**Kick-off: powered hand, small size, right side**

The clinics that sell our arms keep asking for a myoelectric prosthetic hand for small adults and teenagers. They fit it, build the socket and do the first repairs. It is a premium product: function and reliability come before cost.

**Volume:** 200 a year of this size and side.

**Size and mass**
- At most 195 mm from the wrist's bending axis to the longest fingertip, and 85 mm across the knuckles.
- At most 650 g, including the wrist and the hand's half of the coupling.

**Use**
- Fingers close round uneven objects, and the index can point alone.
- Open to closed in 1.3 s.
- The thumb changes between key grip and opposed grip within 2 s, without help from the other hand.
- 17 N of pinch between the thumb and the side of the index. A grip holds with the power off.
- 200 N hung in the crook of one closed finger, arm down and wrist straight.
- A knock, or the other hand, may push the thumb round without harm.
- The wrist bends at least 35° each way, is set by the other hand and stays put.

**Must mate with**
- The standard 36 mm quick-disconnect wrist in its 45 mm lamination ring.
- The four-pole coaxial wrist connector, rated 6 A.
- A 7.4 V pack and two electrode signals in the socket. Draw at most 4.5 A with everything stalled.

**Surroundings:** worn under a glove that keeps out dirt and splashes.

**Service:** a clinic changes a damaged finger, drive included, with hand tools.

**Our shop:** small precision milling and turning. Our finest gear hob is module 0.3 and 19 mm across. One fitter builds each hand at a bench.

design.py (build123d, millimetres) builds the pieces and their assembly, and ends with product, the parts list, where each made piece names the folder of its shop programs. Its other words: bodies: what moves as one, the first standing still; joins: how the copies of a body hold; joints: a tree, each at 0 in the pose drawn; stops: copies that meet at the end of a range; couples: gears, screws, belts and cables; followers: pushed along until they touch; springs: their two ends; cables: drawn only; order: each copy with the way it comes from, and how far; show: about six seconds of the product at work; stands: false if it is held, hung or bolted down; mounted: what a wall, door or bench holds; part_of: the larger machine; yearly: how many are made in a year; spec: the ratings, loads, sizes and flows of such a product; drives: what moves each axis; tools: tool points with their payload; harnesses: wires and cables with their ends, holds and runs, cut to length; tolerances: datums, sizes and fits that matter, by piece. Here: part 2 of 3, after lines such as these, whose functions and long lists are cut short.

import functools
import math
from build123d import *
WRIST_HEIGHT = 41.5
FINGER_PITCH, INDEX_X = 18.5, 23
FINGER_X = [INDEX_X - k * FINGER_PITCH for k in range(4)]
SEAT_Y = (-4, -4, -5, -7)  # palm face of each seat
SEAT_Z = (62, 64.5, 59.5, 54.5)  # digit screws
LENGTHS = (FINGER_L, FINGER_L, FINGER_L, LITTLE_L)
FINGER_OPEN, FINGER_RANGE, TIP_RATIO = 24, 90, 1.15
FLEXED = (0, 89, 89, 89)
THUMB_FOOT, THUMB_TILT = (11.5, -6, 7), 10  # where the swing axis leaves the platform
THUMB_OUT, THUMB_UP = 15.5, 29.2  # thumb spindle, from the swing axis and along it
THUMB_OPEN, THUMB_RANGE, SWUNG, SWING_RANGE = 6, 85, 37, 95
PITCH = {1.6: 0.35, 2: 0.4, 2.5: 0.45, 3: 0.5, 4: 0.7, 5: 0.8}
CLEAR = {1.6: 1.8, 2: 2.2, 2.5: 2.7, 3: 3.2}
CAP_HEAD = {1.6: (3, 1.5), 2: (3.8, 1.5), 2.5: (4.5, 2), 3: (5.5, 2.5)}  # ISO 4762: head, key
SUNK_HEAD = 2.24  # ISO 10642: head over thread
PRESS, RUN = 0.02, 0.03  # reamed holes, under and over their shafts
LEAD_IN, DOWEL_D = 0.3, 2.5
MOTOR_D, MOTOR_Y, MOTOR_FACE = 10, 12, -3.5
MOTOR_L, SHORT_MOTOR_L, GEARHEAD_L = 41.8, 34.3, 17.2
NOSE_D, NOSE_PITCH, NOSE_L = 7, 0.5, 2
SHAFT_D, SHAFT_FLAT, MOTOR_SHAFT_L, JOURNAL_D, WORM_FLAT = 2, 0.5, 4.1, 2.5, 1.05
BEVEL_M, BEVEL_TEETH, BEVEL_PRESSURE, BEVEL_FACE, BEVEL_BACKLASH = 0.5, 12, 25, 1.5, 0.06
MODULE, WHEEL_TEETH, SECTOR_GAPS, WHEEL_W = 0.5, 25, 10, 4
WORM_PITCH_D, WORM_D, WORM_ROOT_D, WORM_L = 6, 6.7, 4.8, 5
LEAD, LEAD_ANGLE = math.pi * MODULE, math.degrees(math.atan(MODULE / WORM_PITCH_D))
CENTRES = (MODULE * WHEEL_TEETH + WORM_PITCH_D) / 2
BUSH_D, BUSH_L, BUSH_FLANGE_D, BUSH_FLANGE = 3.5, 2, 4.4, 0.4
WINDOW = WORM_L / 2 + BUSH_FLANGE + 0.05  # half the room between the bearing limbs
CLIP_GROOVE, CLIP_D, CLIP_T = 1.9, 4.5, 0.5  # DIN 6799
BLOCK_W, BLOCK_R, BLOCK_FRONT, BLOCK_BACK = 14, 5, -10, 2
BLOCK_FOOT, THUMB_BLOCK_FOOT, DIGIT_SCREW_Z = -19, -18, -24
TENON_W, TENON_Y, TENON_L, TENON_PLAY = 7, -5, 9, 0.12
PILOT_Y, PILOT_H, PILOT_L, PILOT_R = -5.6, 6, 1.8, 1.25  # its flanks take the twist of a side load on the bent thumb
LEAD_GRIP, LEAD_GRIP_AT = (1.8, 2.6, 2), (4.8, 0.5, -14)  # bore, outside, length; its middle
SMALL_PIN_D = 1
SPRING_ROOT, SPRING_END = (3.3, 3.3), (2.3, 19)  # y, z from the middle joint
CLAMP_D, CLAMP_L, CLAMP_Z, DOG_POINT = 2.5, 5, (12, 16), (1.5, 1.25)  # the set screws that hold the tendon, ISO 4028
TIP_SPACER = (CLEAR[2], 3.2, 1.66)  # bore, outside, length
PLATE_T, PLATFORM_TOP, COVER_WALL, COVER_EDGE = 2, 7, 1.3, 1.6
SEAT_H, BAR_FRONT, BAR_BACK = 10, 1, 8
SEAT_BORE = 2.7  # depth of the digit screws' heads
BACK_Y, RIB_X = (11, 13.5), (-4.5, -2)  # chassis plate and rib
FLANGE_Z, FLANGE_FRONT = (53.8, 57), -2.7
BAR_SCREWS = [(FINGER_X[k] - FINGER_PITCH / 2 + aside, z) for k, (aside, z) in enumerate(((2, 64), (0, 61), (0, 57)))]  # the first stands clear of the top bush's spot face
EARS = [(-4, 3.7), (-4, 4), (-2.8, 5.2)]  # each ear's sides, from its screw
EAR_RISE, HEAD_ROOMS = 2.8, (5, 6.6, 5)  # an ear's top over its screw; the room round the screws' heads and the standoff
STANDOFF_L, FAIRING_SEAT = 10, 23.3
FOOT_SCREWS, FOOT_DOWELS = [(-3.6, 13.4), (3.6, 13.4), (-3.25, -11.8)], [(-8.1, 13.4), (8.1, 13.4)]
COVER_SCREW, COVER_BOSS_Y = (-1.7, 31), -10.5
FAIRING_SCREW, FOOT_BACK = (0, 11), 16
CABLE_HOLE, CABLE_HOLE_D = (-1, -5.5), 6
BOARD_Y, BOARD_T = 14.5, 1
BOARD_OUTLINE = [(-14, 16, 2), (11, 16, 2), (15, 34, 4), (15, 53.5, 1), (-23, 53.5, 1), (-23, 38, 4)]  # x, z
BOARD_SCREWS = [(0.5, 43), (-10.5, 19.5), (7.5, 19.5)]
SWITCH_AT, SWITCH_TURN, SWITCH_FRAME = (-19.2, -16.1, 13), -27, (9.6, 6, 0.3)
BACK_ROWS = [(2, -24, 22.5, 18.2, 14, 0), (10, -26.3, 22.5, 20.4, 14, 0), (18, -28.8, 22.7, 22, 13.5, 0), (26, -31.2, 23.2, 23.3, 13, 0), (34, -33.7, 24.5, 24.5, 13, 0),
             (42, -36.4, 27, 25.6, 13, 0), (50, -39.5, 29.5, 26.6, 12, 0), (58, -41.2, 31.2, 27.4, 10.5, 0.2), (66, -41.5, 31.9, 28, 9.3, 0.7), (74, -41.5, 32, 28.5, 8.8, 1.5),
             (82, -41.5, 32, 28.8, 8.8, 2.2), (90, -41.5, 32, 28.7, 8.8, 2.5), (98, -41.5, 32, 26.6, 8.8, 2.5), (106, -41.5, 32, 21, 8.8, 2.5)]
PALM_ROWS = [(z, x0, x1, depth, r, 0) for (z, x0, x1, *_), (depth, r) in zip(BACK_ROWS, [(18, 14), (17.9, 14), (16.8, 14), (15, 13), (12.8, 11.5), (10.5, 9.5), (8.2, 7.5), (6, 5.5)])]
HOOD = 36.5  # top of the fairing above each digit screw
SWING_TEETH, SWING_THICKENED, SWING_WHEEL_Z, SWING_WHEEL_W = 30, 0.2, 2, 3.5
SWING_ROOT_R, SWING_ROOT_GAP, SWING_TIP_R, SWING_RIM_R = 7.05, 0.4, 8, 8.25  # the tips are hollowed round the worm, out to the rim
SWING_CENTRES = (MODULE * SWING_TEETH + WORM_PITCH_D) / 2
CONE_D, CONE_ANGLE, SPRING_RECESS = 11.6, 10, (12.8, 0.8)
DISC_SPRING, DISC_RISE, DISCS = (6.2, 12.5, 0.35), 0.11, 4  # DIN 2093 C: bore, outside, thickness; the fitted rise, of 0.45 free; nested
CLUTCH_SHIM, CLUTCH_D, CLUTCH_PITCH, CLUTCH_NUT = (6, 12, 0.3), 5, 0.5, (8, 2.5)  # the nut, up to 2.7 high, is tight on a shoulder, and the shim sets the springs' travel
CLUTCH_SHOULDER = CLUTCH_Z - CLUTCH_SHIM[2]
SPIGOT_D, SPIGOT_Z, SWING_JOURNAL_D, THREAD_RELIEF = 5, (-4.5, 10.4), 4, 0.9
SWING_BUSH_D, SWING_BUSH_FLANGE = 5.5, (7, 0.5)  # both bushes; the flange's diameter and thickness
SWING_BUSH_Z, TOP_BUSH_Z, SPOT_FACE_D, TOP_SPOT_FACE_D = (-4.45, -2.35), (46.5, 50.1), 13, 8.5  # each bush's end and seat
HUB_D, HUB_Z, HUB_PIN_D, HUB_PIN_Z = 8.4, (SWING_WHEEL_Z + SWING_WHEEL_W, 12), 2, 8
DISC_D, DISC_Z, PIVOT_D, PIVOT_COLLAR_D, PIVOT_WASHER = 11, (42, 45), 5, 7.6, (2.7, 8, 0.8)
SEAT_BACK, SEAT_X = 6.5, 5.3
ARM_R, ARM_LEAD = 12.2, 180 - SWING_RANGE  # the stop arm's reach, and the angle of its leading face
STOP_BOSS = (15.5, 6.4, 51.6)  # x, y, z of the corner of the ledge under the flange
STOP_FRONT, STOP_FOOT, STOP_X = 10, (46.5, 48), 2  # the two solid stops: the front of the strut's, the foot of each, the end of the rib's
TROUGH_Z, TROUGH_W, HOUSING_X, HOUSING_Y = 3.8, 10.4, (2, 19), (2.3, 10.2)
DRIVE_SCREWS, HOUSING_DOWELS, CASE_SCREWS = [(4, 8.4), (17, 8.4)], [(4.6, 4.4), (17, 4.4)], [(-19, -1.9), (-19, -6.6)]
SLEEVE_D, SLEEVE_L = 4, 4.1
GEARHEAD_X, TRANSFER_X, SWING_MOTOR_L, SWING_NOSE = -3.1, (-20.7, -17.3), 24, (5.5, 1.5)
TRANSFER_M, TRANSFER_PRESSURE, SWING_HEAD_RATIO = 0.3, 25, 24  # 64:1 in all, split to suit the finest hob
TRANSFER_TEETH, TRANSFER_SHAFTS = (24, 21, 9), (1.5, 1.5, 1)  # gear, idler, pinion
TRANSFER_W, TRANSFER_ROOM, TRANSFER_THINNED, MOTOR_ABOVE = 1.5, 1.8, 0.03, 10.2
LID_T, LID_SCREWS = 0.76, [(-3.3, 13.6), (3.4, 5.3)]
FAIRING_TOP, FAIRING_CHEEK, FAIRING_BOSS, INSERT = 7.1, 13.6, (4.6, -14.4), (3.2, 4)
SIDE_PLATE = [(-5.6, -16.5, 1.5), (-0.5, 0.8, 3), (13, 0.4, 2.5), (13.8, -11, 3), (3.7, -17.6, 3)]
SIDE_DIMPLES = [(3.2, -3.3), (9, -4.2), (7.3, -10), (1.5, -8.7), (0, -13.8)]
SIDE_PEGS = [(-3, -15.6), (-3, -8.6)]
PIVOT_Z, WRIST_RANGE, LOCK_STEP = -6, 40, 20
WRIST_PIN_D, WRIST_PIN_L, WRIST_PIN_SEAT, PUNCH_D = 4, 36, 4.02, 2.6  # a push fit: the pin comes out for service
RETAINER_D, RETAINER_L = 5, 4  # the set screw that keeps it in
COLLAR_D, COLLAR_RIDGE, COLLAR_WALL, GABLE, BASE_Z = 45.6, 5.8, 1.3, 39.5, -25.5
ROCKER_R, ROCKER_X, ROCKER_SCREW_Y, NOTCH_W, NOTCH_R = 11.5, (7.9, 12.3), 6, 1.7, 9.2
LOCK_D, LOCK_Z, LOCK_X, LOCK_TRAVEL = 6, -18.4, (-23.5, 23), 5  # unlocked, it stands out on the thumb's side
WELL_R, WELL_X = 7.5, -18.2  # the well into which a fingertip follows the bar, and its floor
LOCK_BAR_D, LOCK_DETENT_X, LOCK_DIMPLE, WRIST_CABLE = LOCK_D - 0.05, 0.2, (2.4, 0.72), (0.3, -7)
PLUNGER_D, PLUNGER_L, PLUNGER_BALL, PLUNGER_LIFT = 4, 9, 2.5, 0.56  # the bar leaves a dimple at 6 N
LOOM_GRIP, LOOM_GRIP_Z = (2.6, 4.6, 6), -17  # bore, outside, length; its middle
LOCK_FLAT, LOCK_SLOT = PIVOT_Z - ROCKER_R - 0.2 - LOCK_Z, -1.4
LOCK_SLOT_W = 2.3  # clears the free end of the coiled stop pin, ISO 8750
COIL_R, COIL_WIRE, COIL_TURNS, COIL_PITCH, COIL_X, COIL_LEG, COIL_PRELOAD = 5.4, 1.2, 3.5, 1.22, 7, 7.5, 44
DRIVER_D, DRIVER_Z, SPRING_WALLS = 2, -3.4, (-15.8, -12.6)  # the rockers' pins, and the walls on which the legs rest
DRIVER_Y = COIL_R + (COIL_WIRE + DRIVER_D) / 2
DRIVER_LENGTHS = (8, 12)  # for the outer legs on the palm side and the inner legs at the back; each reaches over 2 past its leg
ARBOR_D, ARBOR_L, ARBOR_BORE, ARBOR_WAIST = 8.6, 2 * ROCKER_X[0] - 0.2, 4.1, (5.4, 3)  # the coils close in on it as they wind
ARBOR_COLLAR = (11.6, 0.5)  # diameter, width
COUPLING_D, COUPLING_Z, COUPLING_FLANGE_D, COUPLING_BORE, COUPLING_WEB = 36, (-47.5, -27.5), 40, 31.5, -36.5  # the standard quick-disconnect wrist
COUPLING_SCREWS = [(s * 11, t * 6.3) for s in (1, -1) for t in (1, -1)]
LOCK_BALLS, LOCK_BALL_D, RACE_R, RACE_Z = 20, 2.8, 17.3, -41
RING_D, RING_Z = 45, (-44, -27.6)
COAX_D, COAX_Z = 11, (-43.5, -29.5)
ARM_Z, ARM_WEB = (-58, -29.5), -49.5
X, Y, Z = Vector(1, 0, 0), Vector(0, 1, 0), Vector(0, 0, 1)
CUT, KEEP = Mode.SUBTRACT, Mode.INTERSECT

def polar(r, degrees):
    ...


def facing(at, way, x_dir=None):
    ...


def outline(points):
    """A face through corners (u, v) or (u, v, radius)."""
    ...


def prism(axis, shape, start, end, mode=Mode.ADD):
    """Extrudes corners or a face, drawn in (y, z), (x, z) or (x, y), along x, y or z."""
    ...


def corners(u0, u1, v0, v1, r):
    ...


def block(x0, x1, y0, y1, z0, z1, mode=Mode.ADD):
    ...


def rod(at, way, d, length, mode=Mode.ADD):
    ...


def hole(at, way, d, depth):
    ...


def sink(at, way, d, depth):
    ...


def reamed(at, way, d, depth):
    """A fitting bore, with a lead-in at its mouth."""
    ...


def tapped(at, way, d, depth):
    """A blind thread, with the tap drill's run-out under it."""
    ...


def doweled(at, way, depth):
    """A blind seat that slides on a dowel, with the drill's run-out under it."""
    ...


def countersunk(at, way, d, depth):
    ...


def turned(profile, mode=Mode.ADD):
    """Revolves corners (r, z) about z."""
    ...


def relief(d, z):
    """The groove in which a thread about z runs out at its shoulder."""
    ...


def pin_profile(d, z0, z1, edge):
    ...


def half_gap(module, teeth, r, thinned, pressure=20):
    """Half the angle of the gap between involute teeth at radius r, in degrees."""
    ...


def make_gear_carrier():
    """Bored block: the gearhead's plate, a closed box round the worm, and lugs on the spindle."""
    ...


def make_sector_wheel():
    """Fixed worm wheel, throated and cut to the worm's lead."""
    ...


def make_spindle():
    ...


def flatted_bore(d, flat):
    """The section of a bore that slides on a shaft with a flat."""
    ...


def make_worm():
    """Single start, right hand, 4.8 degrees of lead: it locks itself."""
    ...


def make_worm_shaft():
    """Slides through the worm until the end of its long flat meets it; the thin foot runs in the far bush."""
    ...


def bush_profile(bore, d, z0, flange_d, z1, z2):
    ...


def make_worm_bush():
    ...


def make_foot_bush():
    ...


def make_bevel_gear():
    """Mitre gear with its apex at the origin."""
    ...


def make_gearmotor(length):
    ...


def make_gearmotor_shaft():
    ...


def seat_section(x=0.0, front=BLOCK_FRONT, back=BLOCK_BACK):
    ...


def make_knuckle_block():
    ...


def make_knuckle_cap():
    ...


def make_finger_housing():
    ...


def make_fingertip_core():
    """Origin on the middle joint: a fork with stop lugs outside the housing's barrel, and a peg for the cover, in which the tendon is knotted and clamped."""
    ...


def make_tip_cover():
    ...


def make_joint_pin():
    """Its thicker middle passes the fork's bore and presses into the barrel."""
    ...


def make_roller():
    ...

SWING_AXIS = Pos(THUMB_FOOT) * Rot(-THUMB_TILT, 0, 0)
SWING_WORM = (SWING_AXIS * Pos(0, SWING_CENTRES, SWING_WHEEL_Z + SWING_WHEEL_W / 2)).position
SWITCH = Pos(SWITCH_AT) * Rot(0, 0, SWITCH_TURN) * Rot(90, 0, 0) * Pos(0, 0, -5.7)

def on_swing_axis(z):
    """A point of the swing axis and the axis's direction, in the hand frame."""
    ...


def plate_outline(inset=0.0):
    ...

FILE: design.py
def rib_stop():
    """Corners (y, z) of the block on the rib on which the parked thumb stops. Its face lies in a plane of the swing axis, and behind it the arm passes under an arch."""
    low, roof, ledge, back = STOP_FOOT[1], FLANGE_Z[0] - 0.3, [v - 0.2 for v in STOP_BOSS[1:]], STOP_FRONT - 0.2
    face = [(THUMB_FOOT[1] + (z - THUMB_FOOT[2]) * math.tan(math.radians(THUMB_TILT)), z) for z in (low, roof)]
    return [(FLANGE_FRONT, FLANGE_Z[1]), (FLANGE_FRONT, low), face[0], (*face[1], 2), (ledge[0], roof, 2), tuple(ledge), (back, ledge[1], 2), (back, low), (BACK_Y[0], low), (BACK_Y[0], FLANGE_Z[1])]


def make_chassis():
    """Back plate with a strut, a rib that arches over the swing drive, the flange for the thumb's top pivot over its two stops, and ears for the knuckle bar."""
    with BuildPart() as chassis:
        foot, (under, top), shelf = PLATFORM_TOP, FLANGE_Z, SEAT_Z[2] - SEAT_H / 2
        prism("y", [(-15, foot), (12, foot), (12, 18), (22.5, under), (22.5, top), (-24.5, top), (-24.5, 44), (-15, 18)], *BACK_Y)
        block(STOP_BOSS[0], 21.7, STOP_BOSS[1], BACK_Y[0], STOP_BOSS[2], under)
        stop = THUMB_FOOT[0] + SEAT_X
        block(STOP_BOSS[0], 20.3, STOP_FRONT, BACK_Y[0], STOP_FOOT[0], under)  # the opposed thumb stops on the strut
        prism("y", [(3.2, 30, 2), (11.5, 30, 2), (stop, STOP_FOOT[0] - 1, 2), (stop, STOP_BOSS[2], 1.6), (3.2, STOP_BOSS[2], 2)], 0, 20, CUT)
        prism("y", [(-6.5, 26.5, 2), (-6.5, 49, 2), (-20.5, 49, 2), (-20.5, 41, 2), (-16.5, 26.5, 2)], 0, 20, CUT)  # the plugs pass here
        prism("y", [(-10, foot), (10, foot), (10, 14.6, 2), (-10, 14.6, 2)], BACK_Y[0] - 0.4, FOOT_BACK)
        prism("z", [(RIB_X[0], FLANGE_FRONT), (22.5, FLANGE_FRONT, 1), (22.5, BACK_Y[1]), (RIB_X[0], BACK_Y[1])], under, top)
        prism("x", rib_stop(), RIB_X[1], STOP_X)
        prism("y", [(RIB_X[1], STOP_FOOT[1] - 6), (STOP_X, STOP_FOOT[1]), (RIB_X[1], STOP_FOOT[1])], STOP_FRONT - 0.2, BACK_Y[0])  # its gusset
        block(-24.5, RIB_X[0], FLANGE_FRONT, BACK_Y[1], shelf - 2.5, shelf)
        prism("x", [(-14.3, foot), (-14.3, 15), (COVER_BOSS_Y, 28), (COVER_BOSS_Y, 34), (FLANGE_FRONT, under), (BACK_Y[0] + 1, under), (BACK_Y[0] + 1, 20), (BACK_Y[0], 20), (BACK_Y[0], 25.5, 3), (-4, 25.5, 3), (-9.2, 17, 3), (-9.2, foot)], *RIB_X)
        prism("x", corners(-3, 8.5, 35.5, 48, 3.3), -10, 0, CUT)
        block(-6, -0.5, -14.3, -9.2, foot, 15)
        rod((COVER_SCREW[0], COVER_BOSS_Y, COVER_SCREW[1]), Y, 5.2, 6.5)
        for k in (1, 2):  # posts back the middle and the ring seat up to their tops, so that a grip doesn't prise the bar's screws
            side, crown, ear = FINGER_X[k] - BLOCK_W / 2, SEAT_Z[k] + SEAT_H / 2, BAR_SCREWS[k][1] + EAR_RISE
            block(side, FINGER_X[k] - TENON_W / 2, BAR_BACK, BACK_Y[1], shelf, crown)
            prism("y", [(side - 2, shelf), (side + 1, shelf), (side + 1, crown), (side, crown), (side, ear, 1.65), (side - 2, ear)], BAR_BACK, BACK_Y[0])
        for (x, z), (a, b), room in zip(BAR_SCREWS, EARS, HEAD_ROOMS):
            prism("y", [(x + a, shelf), (x + b, shelf), (x + b, z), (x + 1, z + EAR_RISE), (x - 1, z + EAR_RISE), (x + a, z)], BAR_BACK, BACK_Y[0])
            hole((x, BAR_BACK, z), Y, CLEAR[2.5], 8)
            hole((x, BACK_Y[0], z), Y, room, 5)
        for x, z in BOARD_SCREWS:
            rod((x, BACK_Y[1], z), Y, 4.4, BOARD_Y - BACK_Y[1])
            hole((x, BACK_Y[0], z), Y, 2, 5)
        for x, y in FOOT_SCREWS:
            tapped((x, y, foot), Z, 2.5, 5.8)
        for x, y in FOOT_DOWELS:
            doweled((x, y, foot), Z, 3.5)
        hole((COVER_SCREW[0], COVER_BOSS_Y, COVER_SCREW[1]), Y, 2.5 - PITCH[2.5], 7)
        hole((COVER_SCREW[0], COVER_BOSS_Y, COVER_SCREW[1]), Y, 2.5, 5.5)
        hole((FAIRING_SCREW[0], FOOT_BACK, FAIRING_SCREW[1]), -Y, 2, 6)
        hole(*on_swing_axis(TOP_BUSH_Z[1]), TOP_SPOT_FACE_D, 15)
        hole(*on_swing_axis(TOP_BUSH_Z[0]), SWING_BUSH_D - PRESS, 5)
    return chassis.part

def make_knuckle_bar():
    """Four seats, each with a mortise for a block's tenon, joined by webs."""
    with BuildPart() as bar:
        for x, y, z in zip(FINGER_X, SEAT_Y, SEAT_Z):
            with BuildPart() as seat:
                prism("z", seat_section(x, y, BAR_BACK), z - SEAT_H / 2, z + SEAT_H / 2)
                fillet(seat.edges().group_by(Axis.Z)[0].sort_by(Axis.Y)[:-1], 2)
        for k, low in enumerate((61, FLANGE_Z[1], SEAT_Z[2] - SEAT_H / 2)):
            block(FINGER_X[k] - 5, FINGER_X[k + 1] + 5, BAR_FRONT, BAR_BACK, low, min(SEAT_Z[k:k + 2]) + SEAT_H / 2)
        prism("y", corners(8, 15, 50, 61, 2), -10, 10, CUT)  # clears the pivot nut
        for x, y, z in zip(FINGER_X, SEAT_Y, SEAT_Z):
            block(x - TENON_W / 2, x + TENON_W / 2, y + TENON_Y - BLOCK_FRONT, 10, z - SEAT_H, z + SEAT_H, CUT)
            hole((x, y, z), Y, 5, SEAT_BORE)
            hole((x, y, z), Y, CLEAR[2.5], 6)
        for x, z in BAR_SCREWS:
            tapped((x, BAR_BACK, z), -Y, 2.5, 4.6)
    return bar.part


def make_thumb_chassis():
    """Cranked between its hub on the spigot and its disc at the top pivot, whose arm runs between the stops of the chassis; z is the swing axis."""
    with BuildPart() as crank:
        seat, pilot = -THUMB_BLOCK_FOOT - THUMB_OUT, THUMB_UP - PILOT_Y
        prism("x", [(-1.4, HUB_Z[1] - 1), (-1.4, 20), (seat, 25), (seat, DISC_Z[0]), (SEAT_BACK, DISC_Z[0]), (SEAT_BACK, 24.5), (2.6, 19.5), (2.6, HUB_Z[1] - 1)], -3.2, 3.2)
        prism("y", [(-SEAT_X, pilot - 4.2, 1.5), (SEAT_X, pilot - 4.2, 1.5), (SEAT_X, DISC_Z[0]), (-SEAT_X, DISC_Z[0])], seat, SEAT_BACK)
        with BuildSketch(mode=Mode.PRIVATE) as disc:
            Circle(DISC_D / 2)
            add(outline([(0, 0), (SEAT_X, 0), (SEAT_X, math.sqrt(ARM_R ** 2 - SEAT_X ** 2), 0.5), (*polar(ARM_R, ARM_LEAD), 0.5)]))
            fillet(disc.vertices().sort_by_distance((*polar(DISC_D / 2, ARM_LEAD), 0))[0], 1.6)
        prism("z", disc.sketch, *DISC_Z)
        rod((0, 0, HUB_Z[0]), Z, HUB_D, HUB_Z[1] - HUB_Z[0])
        prism("y", corners(-TENON_W / 2, TENON_W / 2, pilot - PILOT_H / 2, pilot + PILOT_H / 2, PILOT_R), seat, seat + PILOT_L + 0.1, CUT)
        countersunk((0, SEAT_BACK, pilot), -Y, 2.5, 4)
        reamed((0, 0, HUB_Z[0]), Z, SPIGOT_D + RUN, SPIGOT_Z[1] + 0.1 - HUB_Z[0])
        reamed((0, 0, DISC_Z[1]), -Z, PIVOT_D - PRESS, DISC_Z[1] - DISC_Z[0])
        hole((-6, 0, HUB_PIN_Z), X, HUB_PIN_D, 12)
    return crank.part


def cone_r(z):
    """The clutch cone's radius, that far along the swing axis."""
    return CONE_D / 2 - (HUB_Z[0] - z) * math.tan(math.radians(CONE_ANGLE))


def swing_bush_profile(end, seat):
    return bush_profile(SWING_JOURNAL_D + RUN + PRESS, SWING_BUSH_D, end, SWING_BUSH_FLANGE[0], seat, seat + SWING_BUSH_FLANGE[1])


CONE_FOOT, CLUTCH_NUT_Z = SWING_WHEEL_Z + SPRING_RECESS[1] + 0.2, CLUTCH_SHOULDER - CLUTCH_NUT[1]
CLUTCH_RELIEF_D, PIVOT_RELIEF_D = 4.3, 1.9
SPIGOT_FOOT = [(SWING_JOURNAL_D / 2 - LEAD_IN, SPIGOT_Z[0]), (SWING_JOURNAL_D / 2, SPIGOT_Z[0] + LEAD_IN), (SWING_JOURNAL_D / 2, CLUTCH_NUT_Z), (CLUTCH_D / 2, CLUTCH_NUT_Z + LEAD_IN),
               (CLUTCH_D / 2, CLUTCH_SHOULDER), (CLUTCH_SHIM[0] / 2, CLUTCH_SHOULDER), (CLUTCH_SHIM[0] / 2, CONE_FOOT), (cone_r(CONE_FOOT), CONE_FOOT), (CONE_D / 2, HUB_Z[0])]
SPIGOT_HEAD = [(SPIGOT_D / 2 - LEAD_IN, SPIGOT_Z[1]), (SPIGOT_D / 2, SPIGOT_Z[1] - 0.4), (SPIGOT_D / 2, HUB_Z[0])]
COLLAR_Z, WASHER_Z = TOP_BUSH_Z[0] - 0.05, TOP_BUSH_Z[1] + SWING_BUSH_FLANGE[1] + 0.03  # between them, the top bush locates the thumb along its axis
NUT_Z = WASHER_Z + PIVOT_WASHER[2]
PIVOT_FOOT = [(PIVOT_D / 2 - 0.2, DISC_Z[0]), (PIVOT_D / 2, DISC_Z[0] + LEAD_IN), (PIVOT_D / 2, DISC_Z[1]), (PIVOT_COLLAR_D / 2, DISC_Z[1])]
PIVOT_HEAD = [(0.95, NUT_Z + 2.3), (1.25, NUT_Z + 2), (1.25, WASHER_Z), (SWING_JOURNAL_D / 2 - 0.1, WASHER_Z), (SWING_JOURNAL_D / 2, WASHER_Z - LEAD_IN),
              (SWING_JOURNAL_D / 2, COLLAR_Z), (PIVOT_COLLAR_D / 2, COLLAR_Z)]


def make_spigot():
    with BuildPart() as spigot:
        turned([(0, SPIGOT_Z[0]), *SPIGOT_FOOT, *SPIGOT_HEAD[::-1], (0, SPIGOT_Z[1])])
        relief(CLUTCH_RELIEF_D, CLUTCH_SHOULDER - THREAD_RELIEF)
        hole((-4, 0, HUB_PIN_Z), X, HUB_PIN_D, 8)
    return spigot.part


def make_swing_bush():
    with BuildPart() as bush:
        turned(swing_bush_profile(*SWING_BUSH_Z))
    return bush.part


def make_top_bush():
    with BuildPart() as bush:
        turned(swing_bush_profile(*TOP_BUSH_Z))
    return bush.part


def make_top_pivot():
    with BuildPart() as pivot:
        turned([(0, DISC_Z[0]), *PIVOT_FOOT, *PIVOT_HEAD[::-1], (0, PIVOT_HEAD[0][1])])
        relief(PIVOT_RELIEF_D, WASHER_Z)
    return pivot.part


def gear_face(module, teeth, thinned, pressure):
    """A ring of involute teeth, with one of them on x."""
    pitch_r = module * teeth / 2
    flank = [polar(r, half_gap(module, teeth, r, thinned, pressure)) for r in (pitch_r - 1.25 * module, pitch_r, pitch_r + 1.1 * module)]
    other = [(u, -v) for u, v in flank]
    with BuildSketch() as gap:
        with BuildLine():
            ThreePointArc(*flank)
            ThreePointArc(*other)
            Line(flank[0], other[0])
            Polyline(flank[2], (pitch_r + 2 * module, 0), other[2])
        make_face()
    with BuildSketch() as gear:
        Circle(pitch_r + module)
        with PolarLocations(0, teeth, start_angle=180 / teeth):
            add(gap.sketch, mode=CUT)
    return gear.sketch.face()


SWING_WHEEL_BORE = [(CONE_D / 2, SWING_WHEEL_W), (cone_r(SWING_WHEEL_Z + SPRING_RECESS[1]), SPRING_RECESS[1]), (SPRING_RECESS[0] / 2, SPRING_RECESS[1]), (SPRING_RECESS[0] / 2, 0)]
SWING_WHEEL_RIM = [(SWING_RIM_R, 0), (SWING_RIM_R, SWING_WHEEL_W - 0.4), (SWING_TIP_R, SWING_WHEEL_W)]
SWING_ROOT = facing((SWING_CENTRES, 0, SWING_WHEEL_W / 2), Y, X) * Rot(-LEAD_ANGLE, 0, 0)  # the root of a gap leans with the thread


def swing_flank(height, z):
    """The point of the swing wheel's flank that the worm's thread touches that far outside the pitch line, z from the wheel's middle."""
    pitch_r, out, slope = MODULE * SWING_TEETH / 2, WORM_PITCH_D / 2 - height, math.tan(math.radians(20))
    r = math.hypot(out, z)
    on_thread = (LEAD / 2 - SWING_THICKENED) / 2 + (WORM_PITCH_D / 2 - r) * slope + MODULE / 2 * math.atan2(z, out)
    touch = -height / (slope * out / r + MODULE / 2 * z / r ** 2)
    return Vector(pitch_r + height, touch, z).rotate(Axis.Z, math.degrees((on_thread - touch) / pitch_r))


def swing_gap_section(z):
    floor = WORM_PITCH_D / 2 - math.sqrt((WORM_D / 2) ** 2 - z ** 2)
    flank, other = ([swing_flank(floor + (0.75 - floor) * k / 4, s * z) for k in range(5)] for s in (1, -1))
    flank, other = [(p.X, p.Y) for p in flank], [(p.X, -p.Y) for p in other]
    with BuildSketch(Plane.XY.offset(SWING_WHEEL_W / 2 + z)) as section:
        with BuildLine():
            Spline(*flank)
            Spline(*other)
            Line(flank[0], other[0])
            Line(flank[-1], other[-1])
        make_face()
    return section.sketch.face()


def swing_blank():
    with BuildPart() as blank:
        turned([*SWING_WHEEL_BORE, *SWING_WHEEL_RIM])
        with Locations((0, 0, SWING_WHEEL_W / 2)):
            Torus(SWING_CENTRES, SWING_CENTRES - SWING_TIP_R, mode=CUT)
    return blank.part


def make_swing_wheel():
    """Sits on the spigot's cone. Its teeth are throated and wrap the worm, so that they bear on the thread along a line."""
    with BuildPart() as gap:
        loft([swing_gap_section(0.27 * SWING_WHEEL_W * k) for k in range(-2, 3)])
        with Locations(SWING_ROOT):
            Cylinder(SWING_CENTRES - SWING_ROOT_R, SWING_ROOT_GAP)
    with BuildPart() as wheel:
        add(swing_blank())
        with PolarLocations(0, SWING_TEETH, 180 / SWING_TEETH):
            add(gap.part, mode=CUT)
    return wheel.part


def make_worm_housing():
    with BuildPart() as housing:
        x, y, z = SWING_WORM
        prism("x", [(HOUSING_Y[0], TROUGH_Z), (HOUSING_Y[1] - 0.05, TROUGH_Z), (HOUSING_Y[1] - 0.05, z + 3.5, 2.4), (HOUSING_Y[0], z + 3.5, 2.4)], *HOUSING_X)
        prism("z", corners(x - WINDOW, x + WINDOW, -5, y + 4.3, 0.85), 0, 20, CUT)
        front = HOUSING_Y[0]
        prism("z", [(x - WINDOW - 1.2, front), (x + WINDOW + 1.2, front), (x + WINDOW, front + 0.5), (x - WINDOW, front + 0.5)], 0, 20, CUT)  # clears the wheel's rim
        hole((0, y, z), X, BUSH_D - PRESS, 25)
        hole((HOUSING_X[0], y, z), X, SLEEVE_D + 0.2, 1.4)
        for at in DRIVE_SCREWS:
            tapped((*at, TROUGH_Z), Z, 2, 4.8)
        for at in HOUSING_DOWELS:
            doweled((*at, TROUGH_Z), Z, 2.3)
    return housing.part


def transfer_train():
    """y, z and turn of the gear, the idler and the pinion in mesh, from the gearhead's axis."""
    gear, idler, pinion = TRANSFER_TEETH
    low, high = TRANSFER_M * (gear + idler) / 2, TRANSFER_M * (idler + pinion) / 2
    first = 90 + math.degrees(math.acos((low ** 2 + MOTOR_ABOVE ** 2 - high ** 2) / (2 * low * MOTOR_ABOVE)))
    y, z = polar(low, first)
    second, turn = math.degrees(math.atan2(MOTOR_ABOVE - z, -y)), first + 180 + 180 / idler
    return [(0, 0, first), (y, z, turn), (0, MOTOR_ABOVE, second + 180 + ((second - turn) * idler + 180) / pinion)]


TRAIN = transfer_train()
CASE_SIDE, CASE_FLOOR, CASE_FOOT, CASE_TOP = TROUGH_W / 2 - 0.03, TROUGH_Z + 0.05 - SWING_WORM.Z, PLATFORM_TOP - SWING_WORM.Z, MOTOR_ABOVE + 5.4
LID = [(CASE_SIDE, CASE_FLOOR, 1), (CASE_SIDE, CASE_TOP, 1), (-CASE_SIDE, CASE_TOP, 1), (-7.6, 7, 3), (-4.6, CASE_FOOT, 3), (-4.6, CASE_FLOOR, 1)]


def make_transfer_case():
    """Folds the swing drive back: the motor above the gearhead, three gears in its room, and a foot on the platform."""
    with BuildPart() as case:
        prism("x", [*LID[:3], (-9.2, 1.9, 2), (-13.5, 1.9, 1), (-13.5, CASE_FOOT), (-CASE_SIDE, CASE_FOOT), (-CASE_SIDE, CASE_FLOOR, 1)], *TRANSFER_X)
        for (y, z, _), teeth, d in zip(TRAIN, TRANSFER_TEETH, (SWING_NOSE[0], TRANSFER_SHAFTS[1] + 0.05, SWING_NOSE[0])):
            hole((TRANSFER_X[0], y, z), X, max(TRANSFER_M * (teeth + 2) + 0.9, d + 0.4), TRANSFER_ROOM)
            hole((TRANSFER_X[0], y, z), X, d, 5)
        for y, z in LID_SCREWS:
            hole((TRANSFER_X[0], y, z), X, 1.6, 5)
        for x, y in CASE_SCREWS:
            tapped((x, y - SWING_WORM.Y, CASE_FOOT), Z, 2, 3.8)
    return case.part


def make_transfer_lid():
    """x and y are the case's y and z."""
    with BuildPart() as lid:
        prism("z", LID, 0, LID_T)
        for at in LID_SCREWS + [TRAIN[1][:2]]:
            hole((*at, 0), Z, CLEAR[1.6], LID_T)
    return lid.part


def transfer_gear(k):
    with BuildPart() as gear:
        prism("z", gear_face(TRANSFER_M, TRANSFER_TEETH[k], TRANSFER_THINNED, TRANSFER_PRESSURE), 0, TRANSFER_W)
        hole((0, 0, 0), Z, TRANSFER_SHAFTS[k] + 0.05, TRANSFER_W)
    return gear.part


def make_transfer_gear():
    return transfer_gear(0)


def make_transfer_idler():
    return transfer_gear(1)


def make_transfer_pinion():
    return transfer_gear(2)


def make_shaft_sleeve():
    """Joins the flats of the gearhead's shaft and the worm shaft, and leaves the worm's thrust to its bushes."""
    with BuildPart() as sleeve:
        turned(pin_profile(SLEEVE_D, 0, SLEEVE_L, 0.2))
        prism("z", flatted_bore(SHAFT_D, SHAFT_FLAT), 0, SLEEVE_L, CUT)
    return sleeve.part


def make_swing_gearhead():
    """From its output face."""
    with BuildPart() as head:
        length = GEARHEAD_X - TRANSFER_X[1]
        turned(pin_profile(MOTOR_D, 0, length, 0.2))
        rod((0, 0, -NOSE_L), Z, SWING_NOSE[0], NOSE_L + length + SWING_NOSE[1])
        hole((0, 0, -NOSE_L), Z, SHAFT_D + 0.04, NOSE_L + 2)
        hole((0, 0, 2), Z, TRANSFER_SHAFTS[0] + 0.04, length)
    return head.part


def make_swing_motor():
    with BuildPart() as motor:
        turned(pin_profile(MOTOR_D, 0, SWING_MOTOR_L - 3, 0.2))
        rod((0, 0, 0), Z, 8, SWING_MOTOR_L)
        rod((0, 0, 0), -Z, *SWING_NOSE)
        hole((0, 0, 3), -Z, TRANSFER_SHAFTS[2] + 0.04, 5)
    return motor.part


def make_thumb_plate():
    with BuildPart() as plate:
        side = BLOCK_W / 2
        prism("x", SIDE_PLATE, side + 0.8, side + 2.5)
        fillet(plate.edges().group_by(Axis.X)[-1], 0.7)
        prism("x", [(-4.4, -16.6), (-2.6, -7.2), (-1, -7.2), (1.5, -11.5), (1.5, -16.6)], side, side + 0.8)
        for y, z in SIDE_DIMPLES:
            hole((side + 1.7, y, z), X, 3.8, 2)
        for y, z in SIDE_PEGS:
            rod((side + 1, y, z), -X, 1.9, 2.6)
    return plate.part


# ---- Covers

def skin_section(row, lean, wall, side):
    """One section of the back (side 1) or the palm (side -1), drawn in by wall."""
    z, x0, x1, depth, r, dip = row
    x0, x1, depth, r = x0 + wall * lean[0], x1 - wall * lean[1], depth - wall * lean[2], r - wall
    bend = [polar(r, a) for a in (0, 22.5, 45, 67.5)]
    flat = [x1 - r + (x0 - x1 + 2 * r) * k / 18 for k in range(19)]
    points = [(x1, -2), (x1, (depth - r - 2) / 2), *[(x1 - r + u, depth - r + v) for u, v in bend],
              *[(x, depth - dip * math.sin(math.pi * k / 6) ** 4) for k, x in enumerate(flat)],
              *[(x0 + r - u, depth - r + v) for u, v in bend[::-1]], (x0, (depth - r - 2) / 2), (x0, -2)]
    points = [Vector(x, side * y, z) for x, y in points]
    return Face(Wire([Edge.make_spline(points, parameters=list(range(len(points)))), Edge.make_line(points[-1], points[0])]))


@functools.cache
def skin(side, wall=0.0):
    """The solid back or palm of the hand; with a wall, the room under its cover."""
    rows = BACK_ROWS if side > 0 else PALM_ROWS
    rows = [(2 * rows[0][0] - rows[1][0], 2 * rows[0][1] - rows[1][1], *rows[0][2:]), *rows]
    pairs = [(rows[max(k - 1, 0)], rows[min(k + 1, len(rows) - 1)]) for k in range(len(rows))]
    leans = [[math.hypot(1, (b[i] - a[i]) / (b[0] - a[0])) for i in (1, 2, 3)] for a, b in pairs]
    with BuildPart() as body:
        loft([skin_section(row, lean, wall, side) for row, lean in zip(rows, leans)])
        block(-60, 60, side * (0.05 - wall), side * 40, PLATE_T - wall, rows[-1][0] - 2 + wall, KEEP)
    return body.part


def make_dorsal_fairing():
    """Covers the back and hoods each knuckle."""
    with BuildPart() as inside:
        for k in range(3):
            x, z = FINGER_X[k] - FINGER_PITCH / 2, min(SEAT_Z[k:k + 2])
            prism("x", [(4, z + 5.6), (4, z + 19, 3), (22, z + 29), (32, z + 29), (32, z + 13)], x - 0.9, x + 0.9)
        rod((BAR_SCREWS[1][0], BACK_Y[0] + STANDOFF_L, BAR_SCREWS[1][1]), Y, 7.5, 10)
        rod((FAIRING_SCREW[0], FOOT_BACK, FAIRING_SCREW[1]), Y, 7, 10)
        add(skin(1, COVER_WALL / 2), mode=KEEP)
    with BuildPart() as fairing:
        add(skin(1))
        add(skin(1, COVER_WALL), mode=CUT)
        add(inside.part)
        with BuildSketch(mode=Mode.PRIVATE) as above:
            add(outline([(-60, 84), (60, 84), (60, 120), (-60, 120)]))
            for x, z in zip(FINGER_X, SEAT_Z):
                add(outline(corners(x - 10.2, x + 10.2, 60, z + HOOD, 7)), mode=CUT)
        prism("y", above.sketch, -5, 40, CUT)
        prism("x", [(-5, 13.5), (11.5, 13.5, 5), (11.5, 48, 8), (8.3, 58, 8), (8.3, 88, 8), (18, 102), (-5, 102)], 15, 40, CUT)  # opening for the thumb
        prism("x", [(-5, 49.2), (8.3, 49.2, 0.5), (8.3, 82, 8), (15, 95), (-5, 95)], -50, -30, CUT)
        hole((BAR_SCREWS[1][0], BACK_Y[0], BAR_SCREWS[1][1]), Y, CLEAR[2.5], 20)
        hole((BAR_SCREWS[1][0], FAIRING_SEAT, BAR_SCREWS[1][1]), Y, 5, 20)
        countersunk((FAIRING_SCREW[0], FOOT_BACK + 3.8, FAIRING_SCREW[1]), -Y, 2, 5)
        hole((FAIRING_SCREW[0], FOOT_BACK + 3.8, FAIRING_SCREW[1]), Y, SUNK_HEAD * 2, 5)
    return fairing.part


def make_palm_cover():
    with BuildPart() as frame:
        with Locations(SWITCH * Pos(0, 0, 5)):
            Box(*SWITCH_FRAME[:2], 8)
        add(skin(-1, SWITCH_FRAME[2]), mode=CUT)
    with BuildPart() as boss:  # holds the switch
        with Locations(SWITCH * Pos(0, 0, 3.4)):
            Box(10.6, 6.4, 5)
        add(skin(-1, COVER_WALL / 2), mode=KEEP)
    with BuildPart() as cover:
        add(skin(-1))
        add(skin(-1, COVER_WALL), mode=CUT)
        little, ring = (z - SEAT_H / 2 - 0.3 for z in (SEAT_Z[3], SEAT_Z[2]))
        prism("y", [(-50, 0), (COVER_EDGE, 0), (COVER_EDGE, 36, 3), (-1.6, 43, 3), (-1.6, ring - 1, 1), (-7, ring - 1), (-8, ring), (-24.6, ring, 1), (-24.6, little, 1), (-50, little)], -30, 5, KEEP)
        block(-23, -9, -6.6, FLANGE_FRONT - 0.05, ring - 2, ring - 0.5)  # a grip presses this rib on the chassis
        x, z = COVER_SCREW
        rod((x, COVER_BOSS_Y, z), -Y, 6.2, 2.2)
        hole((x, COVER_BOSS_Y, z), -Y, CLEAR[2.5], 6)
        hole((x, COVER_BOSS_Y - 1.4, z), -Y, 5, 6)
        add(boss.part)
        with Locations(SWITCH * Pos(0, 0, 1.5)):
            Box(8.6, 3.8, 4, mode=CUT)
            Box(5, 2.4, 12, mode=CUT)
        with Locations(SWITCH * Pos(0, 0, 6.3)):
            Box(7.6, 4.4, 4, mode=CUT)
        add(frame.part, mode=CUT)
    return cover.part


def thumb_fairing_body(inset):
    with BuildPart() as body:
        prism("z", plate_outline(inset), PLATFORM_TOP - 6, 30)
        split(bisect_by=Plane(SWING_AXIS).offset(FAIRING_TOP - inset), keep=Keep.BOTTOM)
        fillet(body.faces().sort_by(Axis.Z)[-1].edges(), 4.5 - inset)
    return body.part


def fairing_cheek():
    """Rises beside the palm cover's edge, as far as the swinging thumb lets it."""
    with BuildPart() as cheek:
        prism("y", [(0, PLATFORM_TOP), (3.1, PLATFORM_TOP), (3.1, 13), (7, 13), (7, 15.5), (3.8, 19, 4), (3.2, 25), (0, 25)], -30, 0)
        add(skin(-1), mode=KEEP)
        split(bisect_by=Plane(SWING_AXIS).offset(FAIRING_CHEEK), keep=Keep.BOTTOM)
        block(0, 10, -1.5, 1, 0, 30, CUT)
        block(0, 10, CABLE_HOLE[1] - 3.2, 1, 0, PLATFORM_TOP + 1.2, CUT)  # over the cable bush
    return cheek.part


def make_thumb_fairing():
    """Covers the swing wheel round the foot of the thumb chassis."""
    with BuildPart() as fairing:
        add(thumb_fairing_body(0))
        add(thumb_fairing_body(COVER_WALL), mode=CUT)
        rod((*FAIRING_BOSS, PLATFORM_TOP), Z, 5.6, 6.6)
        add(fairing_cheek())
        block(COVER_EDGE + 0.2, 30, -30, -0.1, PLATFORM_TOP, 30, KEEP)
        hole(*on_swing_axis(0), HUB_D + 1.4, 12)
        rim = [(r + 0.3, SWING_WHEEL_Z + z + 0.2) for r, z in SWING_WHEEL_RIM[1:]]
        revolve(SWING_AXIS * (Plane.XZ * outline([(0, 0), (rim[0][0], 0), *rim, (0, rim[1][1])])), Axis(*on_swing_axis(0)), mode=CUT)
        block(THUMB_FOOT[0] - 4.6, THUMB_FOOT[0] + 4.6, -4.5, 1, 0, 30, CUT)
        hole((*FAIRING_BOSS, PLATFORM_TOP), Z, *INSERT)
        hole((*FAIRING_BOSS, PLATFORM_TOP), Z, 2.4, 5.8)
    return fairing.part


def make_main_board():
    """Seen from the back of the hand, so x runs toward the little finger."""
    with BuildPart() as board:
        prism("z", [(-x, z, r) for x, z, r in BOARD_OUTLINE], 0, BOARD_T)
        for x, z in BOARD_SCREWS:
            hole((-x, z, 0), Z, CLEAR[2], BOARD_T)
    return board.part


# ---- Wrist

def gabled(inset):
    """The collar's shape: round, with a roof that lets the wrist plate rock."""
    ridge = COLLAR_RIDGE - inset
    apex = PIVOT_Z + ridge / math.cos(math.radians(GABLE))
    eaves = apex - 25 * math.tan(math.radians(GABLE))
    with BuildPart() as body:
        rod((0, 0, BASE_Z), Z, COLLAR_D - 2 * inset, -BASE_Z)
        prism("x", [(-25, BASE_Z), (25, BASE_Z), (25, eaves), (0, apex, ridge), (-25, eaves)], -30, 30, KEEP)
    return body.part


def make_wrist_collar():
    with BuildPart() as collar:
        add(gabled(0))
        fillet(collar.edges().filter_by(lambda e: e.geom_type != GeomType.LINE and e.center().Z > BASE_Z + 1), 2.2)
        fillet(collar.edges().group_by(Axis.Z)[0], 1)
        add(gabled(COLLAR_WALL), mode=CUT)
        prism("z", corners(-ROCKER_X[1] - 0.3, ROCKER_X[1] + 0.3, -ROCKER_R - 0.4, ROCKER_R + 0.4, 0.3), -15, 1, CUT)
        prism("y", corners(-9.5, 9.5, BASE_Z - 3, BASE_Z + 1.4, 1), -30, 0, CUT)  # relief in the rim
        hole((-30, 0, LOCK_Z), X, LOCK_D + 0.6, 60)
        sink((23.5, 0, LOCK_Z), -X, 10, 7)
        prism("x", corners(-7, 7, BASE_Z - 10, LOCK_Z + 7, 6.9), -30, WELL_X, CUT)  # over the finger well
        hole((0, 0, PIVOT_Z), -X, RETAINER_D + 0.4, 30)  # the wrist pin and its retainer go in here
        hole((0, 0, PIVOT_Z), X, PUNCH_D, 30)  # and a rod pushes the pin out
        hole((LOCK_DETENT_X, 0, LOCK_Z), Y, PLUNGER_D + 0.3, 30)  # sets the lock's plunger
    return collar.part

def make_wrist_base():
    with BuildPart() as base:
        add(gabled(COLLAR_WALL + 0.1))
        inner, outer = ROCKER_X[0] - 0.1, ROCKER_X[1] + 0.05
        prism("z", corners(-outer, outer, -13.3, 13.3, 1.7), -9.5, 1, CUT)
        for x0, x1 in ((inner, outer), (-outer, -inner)):
            prism("z", corners(x0, x1, -13.3, 13.3, 1.7), PIVOT_Z - ROCKER_R - 0.3, 1, CUT)
        block(-inner - 2, inner + 2, -10, 10, SPRING_WALLS[1], 1, CUT)
        block(-inner, inner, -COIL_R - COIL_WIRE / 2, COIL_R + COIL_WIRE / 2, SPRING_WALLS[0], 1, CUT)
        end = WRIST_PIN_L / 2
        hole((end - 0.3, 0, PIVOT_Z), -X, WRIST_PIN_SEAT, 50)
        hole((end + 0.3, 0, PIVOT_Z), -X, WRIST_PIN_D - 0.2, 50)
        hole((0, 0, PIVOT_Z), X, PUNCH_D, 30)
        hole((1.2 - end, 0, PIVOT_Z), -X, RETAINER_D, 10)
        hole((2.5 - end, 0, PIVOT_Z), -X, RETAINER_D - PITCH[RETAINER_D], 10)  # the tap drill's run-out leads the pin in
        hole((-30, 0, LOCK_Z), X, LOCK_D, 60)
        with Locations(facing((WELL_X - WELL_R, 0, LOCK_Z), X)):
            Sphere(WELL_R, mode=CUT)
        hole((*WRIST_CABLE, BASE_Z), Z, 4.5, 20)
        prism("z", corners(-3.5, 3.5, WRIST_CABLE[1] - 2.5, -3.4, 2.5), BASE_Z, BASE_Z + 3.5, CUT)
        hole((0, 0, BASE_Z), Z, 2, 6)
        hole((LOCK_DETENT_X, 0, LOCK_Z), Y, PLUNGER_D, 13)
        hole((LOCK_DETENT_X, 12.5, LOCK_Z), Y, PLUNGER_D + 0.3, 12)
        for x, y in COUPLING_SCREWS:
            tapped((x, y, BASE_Z), Z, 3, 5.8)
    return base.part


def make_rocker():
    """Origin on the flexion axis; five notches for the lock bar, and two holes for the pins that wind the centring springs."""
    with BuildPart() as rocker:
        half = (ROCKER_X[1] - ROCKER_X[0]) / 2
        rod((-half, 0, 0), X, 2 * ROCKER_R, 2 * half)
        block(-5, 5, -15, 15, -PIVOT_Z, 15, CUT)
        for angle in range(-WRIST_RANGE, WRIST_RANGE + 1, LOCK_STEP):
            prism("x", Rot(0, 0, angle) * outline(corners(-NOTCH_W / 2, NOTCH_W / 2, -15, 0.5 - NOTCH_R, 0.82)), -5, 5, CUT)
        reamed((-half, 0, 0), X, WRIST_PIN_D + RUN, 2 * half)
        for s in (1, -1):
            hole((-half, s * DRIVER_Y, DRIVER_Z), X, DRIVER_D + RUN, 2 * half)
            tapped((0, s * ROCKER_SCREW_Y, -PIVOT_Z), -Z, 2.5, 4.8)
    return rocker.part


def make_lock_bar():
    """Two teeth with tapered noses stand in the rockers' notches; pressed from the little finger's side, its flats pass under them."""
    with BuildPart() as bar:
        rod((LOCK_X[0], 0, 0), X, LOCK_BAR_D, LOCK_X[1] - LOCK_X[0])
        chamfer(bar.edges().filter_by(GeomType.CIRCLE), 0.5)
        tooth = NOTCH_W / 2 - 0.03
        for x0, x1 in (ROCKER_X, (-ROCKER_X[1], -ROCKER_X[0])):
            side = [(x0 - LOCK_TRAVEL - 0.3, 4), (x1 + 1.6, 4), (x1 + 1.6, tooth, 1.6), (x0 + 0.9, tooth), (x0 - 0.3, 0.2)]
            prism("z", side + [(x, -y, *r) for x, y, *r in side[::-1]], LOCK_FLAT, 4, CUT)
        with BuildSketch(Plane.XY.offset(LOCK_SLOT)):
            with Locations((-LOCK_TRAVEL / 2, 0)):
                SlotCenterToCenter(LOCK_TRAVEL, LOCK_SLOT_W)
        extrude(amount=-2, mode=CUT)
        for x in (LOCK_DETENT_X, LOCK_DETENT_X - LOCK_TRAVEL):
            sink((x, LOCK_D / 2, 0), -Y, *LOCK_DIMPLE)
    return bar.part


def centring_spring(side):
    """Torsion spring round the flexion axis. Both legs rest preloaded on the walls of the base, and a rocker's pin lifts one or the other."""
    with BuildPart() as spring:
        coil = facing((side * COIL_X, 0, 0), -side * X, -Y) * Edge.make_helix(COIL_PITCH, COIL_TURNS * COIL_PITCH, COIL_R, lefthand=side < 0)
        path = Wire([Edge.make_line(coil @ 0 - (coil % 0) * COIL_LEG, coil @ 0), coil, Edge.make_line(coil @ 1, coil @ 1 + (coil % 1) * COIL_LEG)])
        with BuildSketch(Plane(path @ 0, z_dir=path % 0)):
            Circle(COIL_WIRE / 2)
        sweep(path=path)
    return spring.part


def make_centring_spring():
    return centring_spring(1)


def make_left_centring_spring():
    """Wound the other way, so that both inner legs and their long pins lie at the back, away from the loom."""
    return centring_spring(-1)


def arbor_half():
    """Corners (r, z) from the waist over a collar to the arbor's end."""
    waist, r = ARBOR_WAIST[1] / 2, ARBOR_COLLAR[0] / 2
    seat = waist + ARBOR_COLLAR[1]
    return [(ARBOR_WAIST[0] / 2, waist), (r, waist), (r, seat), (ARBOR_D / 2, seat), (ARBOR_D / 2, ARBOR_L / 2 - LEAD_IN), (ARBOR_D / 2 - LEAD_IN, ARBOR_L / 2)]


def make_spring_arbor():
    """Carries both centring springs on the wrist pin. Two collars hold them out against the rockers and off the loom, which bends over the waist."""
    with BuildPart() as arbor:
        half = [*arbor_half(), (ARBOR_BORE / 2, ARBOR_L / 2)]
        turned([(r, -z) for r, z in half[::-1]] + half)
    return arbor.part


def make_coupling():
    """Hand side of the quick-disconnect wrist. Its balls lock in the ring's race until a twist lets them in."""
    with BuildPart() as coupling:
        r, (end, neck) = COUPLING_D / 2, COUPLING_Z
        turned([(COUPLING_BORE / 2, end), (r - 0.8, end), (r, end + 1), (r, neck), (COUPLING_FLANGE_D / 2, neck), (COUPLING_FLANGE_D / 2, BASE_Z),
                (COAX_D / 2 + 0.05, BASE_Z), (COAX_D / 2 + 0.05, COUPLING_WEB), (COUPLING_BORE / 2, COUPLING_WEB)])
        for z in (neck - 4.5, neck - 7.5, neck - 11.5):  # seams between its rings
            turned([(r - 0.3, z), (r + 0.1, z - 0.3), (r + 0.1, z + 0.3)], CUT)
        with Locations((0, 0, neck - 6)), PolarLocations(r, 2, 90):  # where two rings are keyed together
            Box(0.6, 0.6, 3, mode=CUT)
        with Locations((0, 0, RACE_Z)), PolarLocations(RACE_R, LOCK_BALLS, 180 / LOCK_BALLS):
            Sphere(LOCK_BALL_D / 2, rotation=(0, 0, 180))
        for x, y in COUPLING_SCREWS:
            hole((x, y, COUPLING_WEB), Z, CLEAR[3], BASE_Z - COUPLING_WEB)
    return coupling.part


def make_socket_ring():
    """Socket side of the quick-disconnect wrist: the standard 45 lamination ring with its race."""
    with BuildPart() as ring:
        bore, r, (low, high) = COUPLING_D / 2 + 0.04, RING_D / 2, RING_Z
        turned([(bore, low), (r - 0.5, low), (r, low + 0.5), (r, high - 0.5), (r - 0.5, high), (bore + 0.8, high), (bore, high - 0.8)])
        with Locations((0, 0, RACE_Z)):
            Torus(RACE_R, LOCK_BALL_D / 2 + 0.03, mode=CUT)
    return ring.part


def make_forearm_end():
    with BuildPart() as arm:
        r, (end, rim) = RING_D / 2 + 0.05, ARM_Z
        turned([(r, rim), (r + 1, rim, 0.6), (24.2, -39, 30), (25, end), (23.2, end), (22.8, ARM_WEB - 2), (4.1, ARM_WEB - 2), (4.1, ARM_WEB), (21, ARM_WEB), (21, RING_Z[0]), (r, RING_Z[0])])
    return arm.part


# ---- Bought parts

def key_socket(z, across, depth):
    with BuildSketch(Plane.XY.offset(z)) as socket:
        RegularPolygon(across / 2, 6, major_radius=False)
    extrude(socket.sketch, -depth, mode=CUT)


def lobed_socket(z, across, depth):
    with BuildSketch(Plane.XY.offset(z)) as socket:
        Circle(0.6 * across)
        with PolarLocations(0.65 * across, 6):
            Circle(0.22 * across, mode=CUT)
    extrude(socket.sketch, -depth, mode=CUT)


def make_cap_screw(d, length, lobed=False):
    head, key = CAP_HEAD[d]
    with BuildPart() as screw:
        turned([(0, -length), (0.38 * d, -length), (d / 2, 0.12 * d - length), (d / 2, 0), (head / 2, 0), (head / 2, 0.9 * d), (head / 2 - 0.1 * d, d), (0, d)])
        (lobed_socket if lobed else key_socket)(d, key, 0.55 * d)
    return screw.part


def make_sunk_screw(d, length):
    head = SUNK_HEAD * d
    with BuildPart() as screw:
        turned([(0, -length), (0.4 * d, -length), (d / 2, 0.1 * d - length), (d / 2, (d - head) / 2), (head / 2, 0), (0, 0)])
        key_socket(0, {2: 1.3, 2.5: 1.5}[d], 0.44 * d)
    return screw.part


def make_tendon_screw():
    with BuildPart() as screw:
        turned(pin_profile(CLAMP_D, DOG_POINT[1] - CLAMP_L, 0, 0.3))
        turned(pin_profile(DOG_POINT[0], -CLAMP_L, 0, 0.1))
        key_socket(0, 1.3, 1.5)
    return screw.part


def make_pin_retainer():
    with BuildPart() as screw:
        turned(pin_profile(RETAINER_D, -RETAINER_L, 0, 0.6))
        key_socket(0, 2.5, 1.6)
    return screw.part


def make_standoff():
    with BuildPart() as standoff:
        with BuildSketch():
            RegularPolygon(2.5, 6, major_radius=False)
        extrude(amount=STANDOFF_L)
        rod((0, 0, 0), -Z, 2.5, 6)
        hole((0, 0, STANDOFF_L), -Z, 2.5, 5)
    return standoff.part


def make_nut(d, across, height):
    with BuildPart() as nut:
        with BuildSketch():
            RegularPolygon(across / 2, 6, major_radius=False)
        extrude(amount=height)
        turned([(d / 2, 0), (0.49 * across, 0), (0.6 * across, 0.4), (0.6 * across, height - 0.4), (0.49 * across, height), (d / 2, height)], KEEP)
    return nut.part


def make_disc_spring():
    with BuildPart() as spring:
        bore, d, t = DISC_SPRING
        turned([(bore / 2, 0), (d / 2, DISC_RISE), (d / 2, DISC_RISE + t), (bore / 2, t)])
    return spring.part


def make_pin(d, length):
    with BuildPart() as pin:
        turned(pin_profile(d, 0, length, d / 10))
    return pin.part


def make_ring(bore, d, width):
    with BuildPart() as ring:
        turned([(bore / 2, 0), (d / 2, 0), (d / 2, width), (bore / 2, width)])
    return ring.part


def make_open_ring(bore, d, width, gap):
    with BuildPart() as ring:
        add(make_ring(bore, d, width))
        block(0, d, -gap / 2, gap / 2, 0, width, CUT)
    return ring.part


def make_plunger(d, length, ball):
    with BuildPart() as body:
        turned(pin_profile(d, -length, 0, 0.08 * d))
        hole((0, 0, 0), -Z, ball + 0.1, 0.6 * length)
        block(-d, d, -0.08 * d, 0.08 * d, -length, 0.18 * d - length, CUT)
    return body.part


def make_ball(d, stroke):
    with BuildPart() as ball:
        with Locations((0, 0, stroke - d / 2)):
            Sphere(d / 2)
    return ball.part


def make_coax_socket():
    with BuildPart() as socket:
        low, top = COAX_Z
        turned([(3.55, low), (7, low), (7, COUPLING_WEB), (COAX_D / 2, COUPLING_WEB), (COAX_D / 2, top), (0, top), (0, top - 1.5), (3.55, top - 1.5)])
    return socket.part


def make_coax_plug():
    with BuildPart() as plug:
        top = COAX_Z[1] - 2
        turned([(0, ARM_WEB - 5), (4, ARM_WEB - 5), (4, ARM_WEB), (9, ARM_WEB), (9, ARM_WEB + 2), (3.5, ARM_WEB + 2), (3.5, top - 1), (2.5, top), (0, top)])
    return plug.part


def make_switch_body():
    with BuildPart() as body:
        block(-4.25, 4.25, -1.85, 1.85, 0, 3.5)
        block(-2.1, 2.1, -0.85, 0.85, 2.5, 4, CUT)
        for x in (-2.5, 0, 2.5):
            block(x - 0.3, x + 0.3, -0.2, 0.2, -3.2, 0)
    return body.part


def make_switch_lever():
    with BuildPart() as lever:
        block(-2, 0, -0.75, 0.75, 2.55, 5.5)
    return lever.part


# ---- Places: index, middle, ring, little, thumb

HAND = Pos(0, 0, WRIST_HEIGHT) * Rot(0, -90, 0)
AXIS = HAND * SWING_AXIS
SWING = AXIS * Rot(0, 0, SWUNG)
KNUCKLES = [HAND * Pos(x, y - BLOCK_FRONT, z - DIGIT_SCREW_Z) for x, y, z in zip(FINGER_X, SEAT_Y, SEAT_Z)]
KNUCKLES.append(SWING * facing((0, -THUMB_OUT, THUMB_UP), -Y, -X))
ANGLES = [FINGER_OPEN + a for a in FLEXED] + [THUMB_OPEN]
DIGITS = [k * Rot(a, 0, 0) for k, a in zip(KNUCKLES, ANGLES)]
BARRELS = [d * Pos(0, MOTOR_Y, length) for d, length in zip(DIGITS, LENGTHS)]
TIPS = [b * Rot(TIP_RATIO * a, 0, 0) for b, a in zip(BARRELS, FLEXED)]
MOTORS = [d * facing((0, MOTOR_Y, MOTOR_FACE), Z, -Y) for d in DIGITS]
WORMS = [d * facing((0, 0, -CENTRES), Y, Z) for d in DIGITS] + [AXIS * facing((0, SWING_CENTRES, SWING_WHEEL_Z + SWING_WHEEL_W / 2), -X, -Y)]
WORM_SHAFTS = [w * Rot(0, 0, WHEEL_TEETH * a) for w, a in zip(WORMS, ANGLES + [0])]
OUTPUTS = [m * Rot(0, 0, WHEEL_TEETH * a + 180 / BEVEL_TEETH) for m, a in zip(MOTORS, ANGLES)]
TRANSFER = HAND * Pos(0, SWING_WORM.Y, SWING_WORM.Z)
TRANSFER_GEARS = [TRANSFER * facing((TRANSFER_X[0] + (TRANSFER_ROOM - TRANSFER_W) / 2, y, z), X, Y) * Rot(0, 0, turn) for y, z, turn in TRAIN]
GEARHEAD = WORMS[5] * Pos(0, 0, SWING_WORM.X - GEARHEAD_X)
WRIST = HAND * Pos(0, 0, PIVOT_Z)
BOARD = HAND * facing((0, BOARD_Y, 0), Y, -X)
LOCK_PLUNGER = HAND * facing((LOCK_DETENT_X, LOCK_D / 2 + 0.05, LOCK_Z), -Y)


def point(frame, *at):
    return [round(v, 4) for v in (frame * Pos(*at)).position]


def way(frame, vector):
    return [round(v, 6) for v in (frame * Pos(vector)).position - frame.position]


def spring_line(k):
    """Where a finger's return spring starts, its direction, and its length between the two pins."""
    a, b = Vector(point(BARRELS[k], 0, *SPRING_ROOT)), Vector(point(TIPS[k], 0, *SPRING_END))
    along = (b - a).normalized()
    return a + along * (SMALL_PIN_D / 2), along, (b - a).length - SMALL_PIN_D


if __name__ == "__main__":
    carrier, sector, spindle, worm, worm_shaft = make_gear_carrier(), make_sector_wheel(), make_spindle(), make_worm(), make_worm_shaft()
    bush, bevel, cap, knuckle_block, housing = make_worm_bush(), make_bevel_gear(), make_knuckle_cap(), make_knuckle_block(), make_finger_housing()
    core, tip_cover, joint_pin, roller, rocker = make_fingertip_core(), make_tip_cover(), make_joint_pin(), make_roller(), make_rocker()
    gearmotor, motor_shaft, disc_spring = make_gearmotor(MOTOR_L), make_gearmotor_shaft(), make_disc_spring()
    clip, small_pin, cross_pin = make_open_ring(CLIP_GROOVE, CLIP_D, CLIP_T, 1.6), make_pin(SMALL_PIN_D, 6), make_pin(1.5, 8)
    root_screw, wheel_screw, digit_screw, short_screw = make_cap_screw(1.6, 6), make_cap_screw(1.6, 8), make_cap_screw(2.5, 8, lobed=True), make_cap_screw(2.5, 6)
    board_screw, coupling_screw = make_cap_screw(2, 4), make_cap_screw(3, 16)
    sunk_screw, foot_screw, rocker_screw = make_sunk_screw(2, 8), make_sunk_screw(2.5, 12), make_sunk_screw(2.5, 6)
    foot_bush, set_screw, lid_screw, case_screw = make_foot_bush(), make_tendon_screw(), make_cap_screw(1.6, 3), make_sunk_screw(2, 10)
    short_dowel, long_dowel, short_driver, long_driver = make_pin(DOWEL_D, 6), make_pin(DOWEL_D, 10), *[make_pin(DRIVER_D, length) for length in DRIVER_LENGTHS]
    lead_grip, tip_spacer = make_ring(*LEAD_GRIP), make_ring(*TIP_SPACER)
    assembly = Compound(children=[
        HAND * make_forearm_end(),  # Forearm end-1
        HAND * make_socket_ring(),  # Socket ring-1
        HAND * make_coax_plug(),  # Coaxial plug-1
        HAND * make_coupling(),  # Coupling-1
        HAND * make_coax_socket(),  # Coaxial socket-1
        *[HAND * facing((x, y, COUPLING_WEB), -Z) * coupling_screw for x, y in COUPLING_SCREWS],  # Coupling screw
        HAND * make_wrist_base(),  # Wrist base-1
        HAND * Pos(*WRIST_CABLE, LOOM_GRIP_Z - LOOM_GRIP[2] / 2) * make_ring(*LOOM_GRIP),  # Loom grommet-1
        HAND * make_wrist_collar(),  # Wrist collar-1
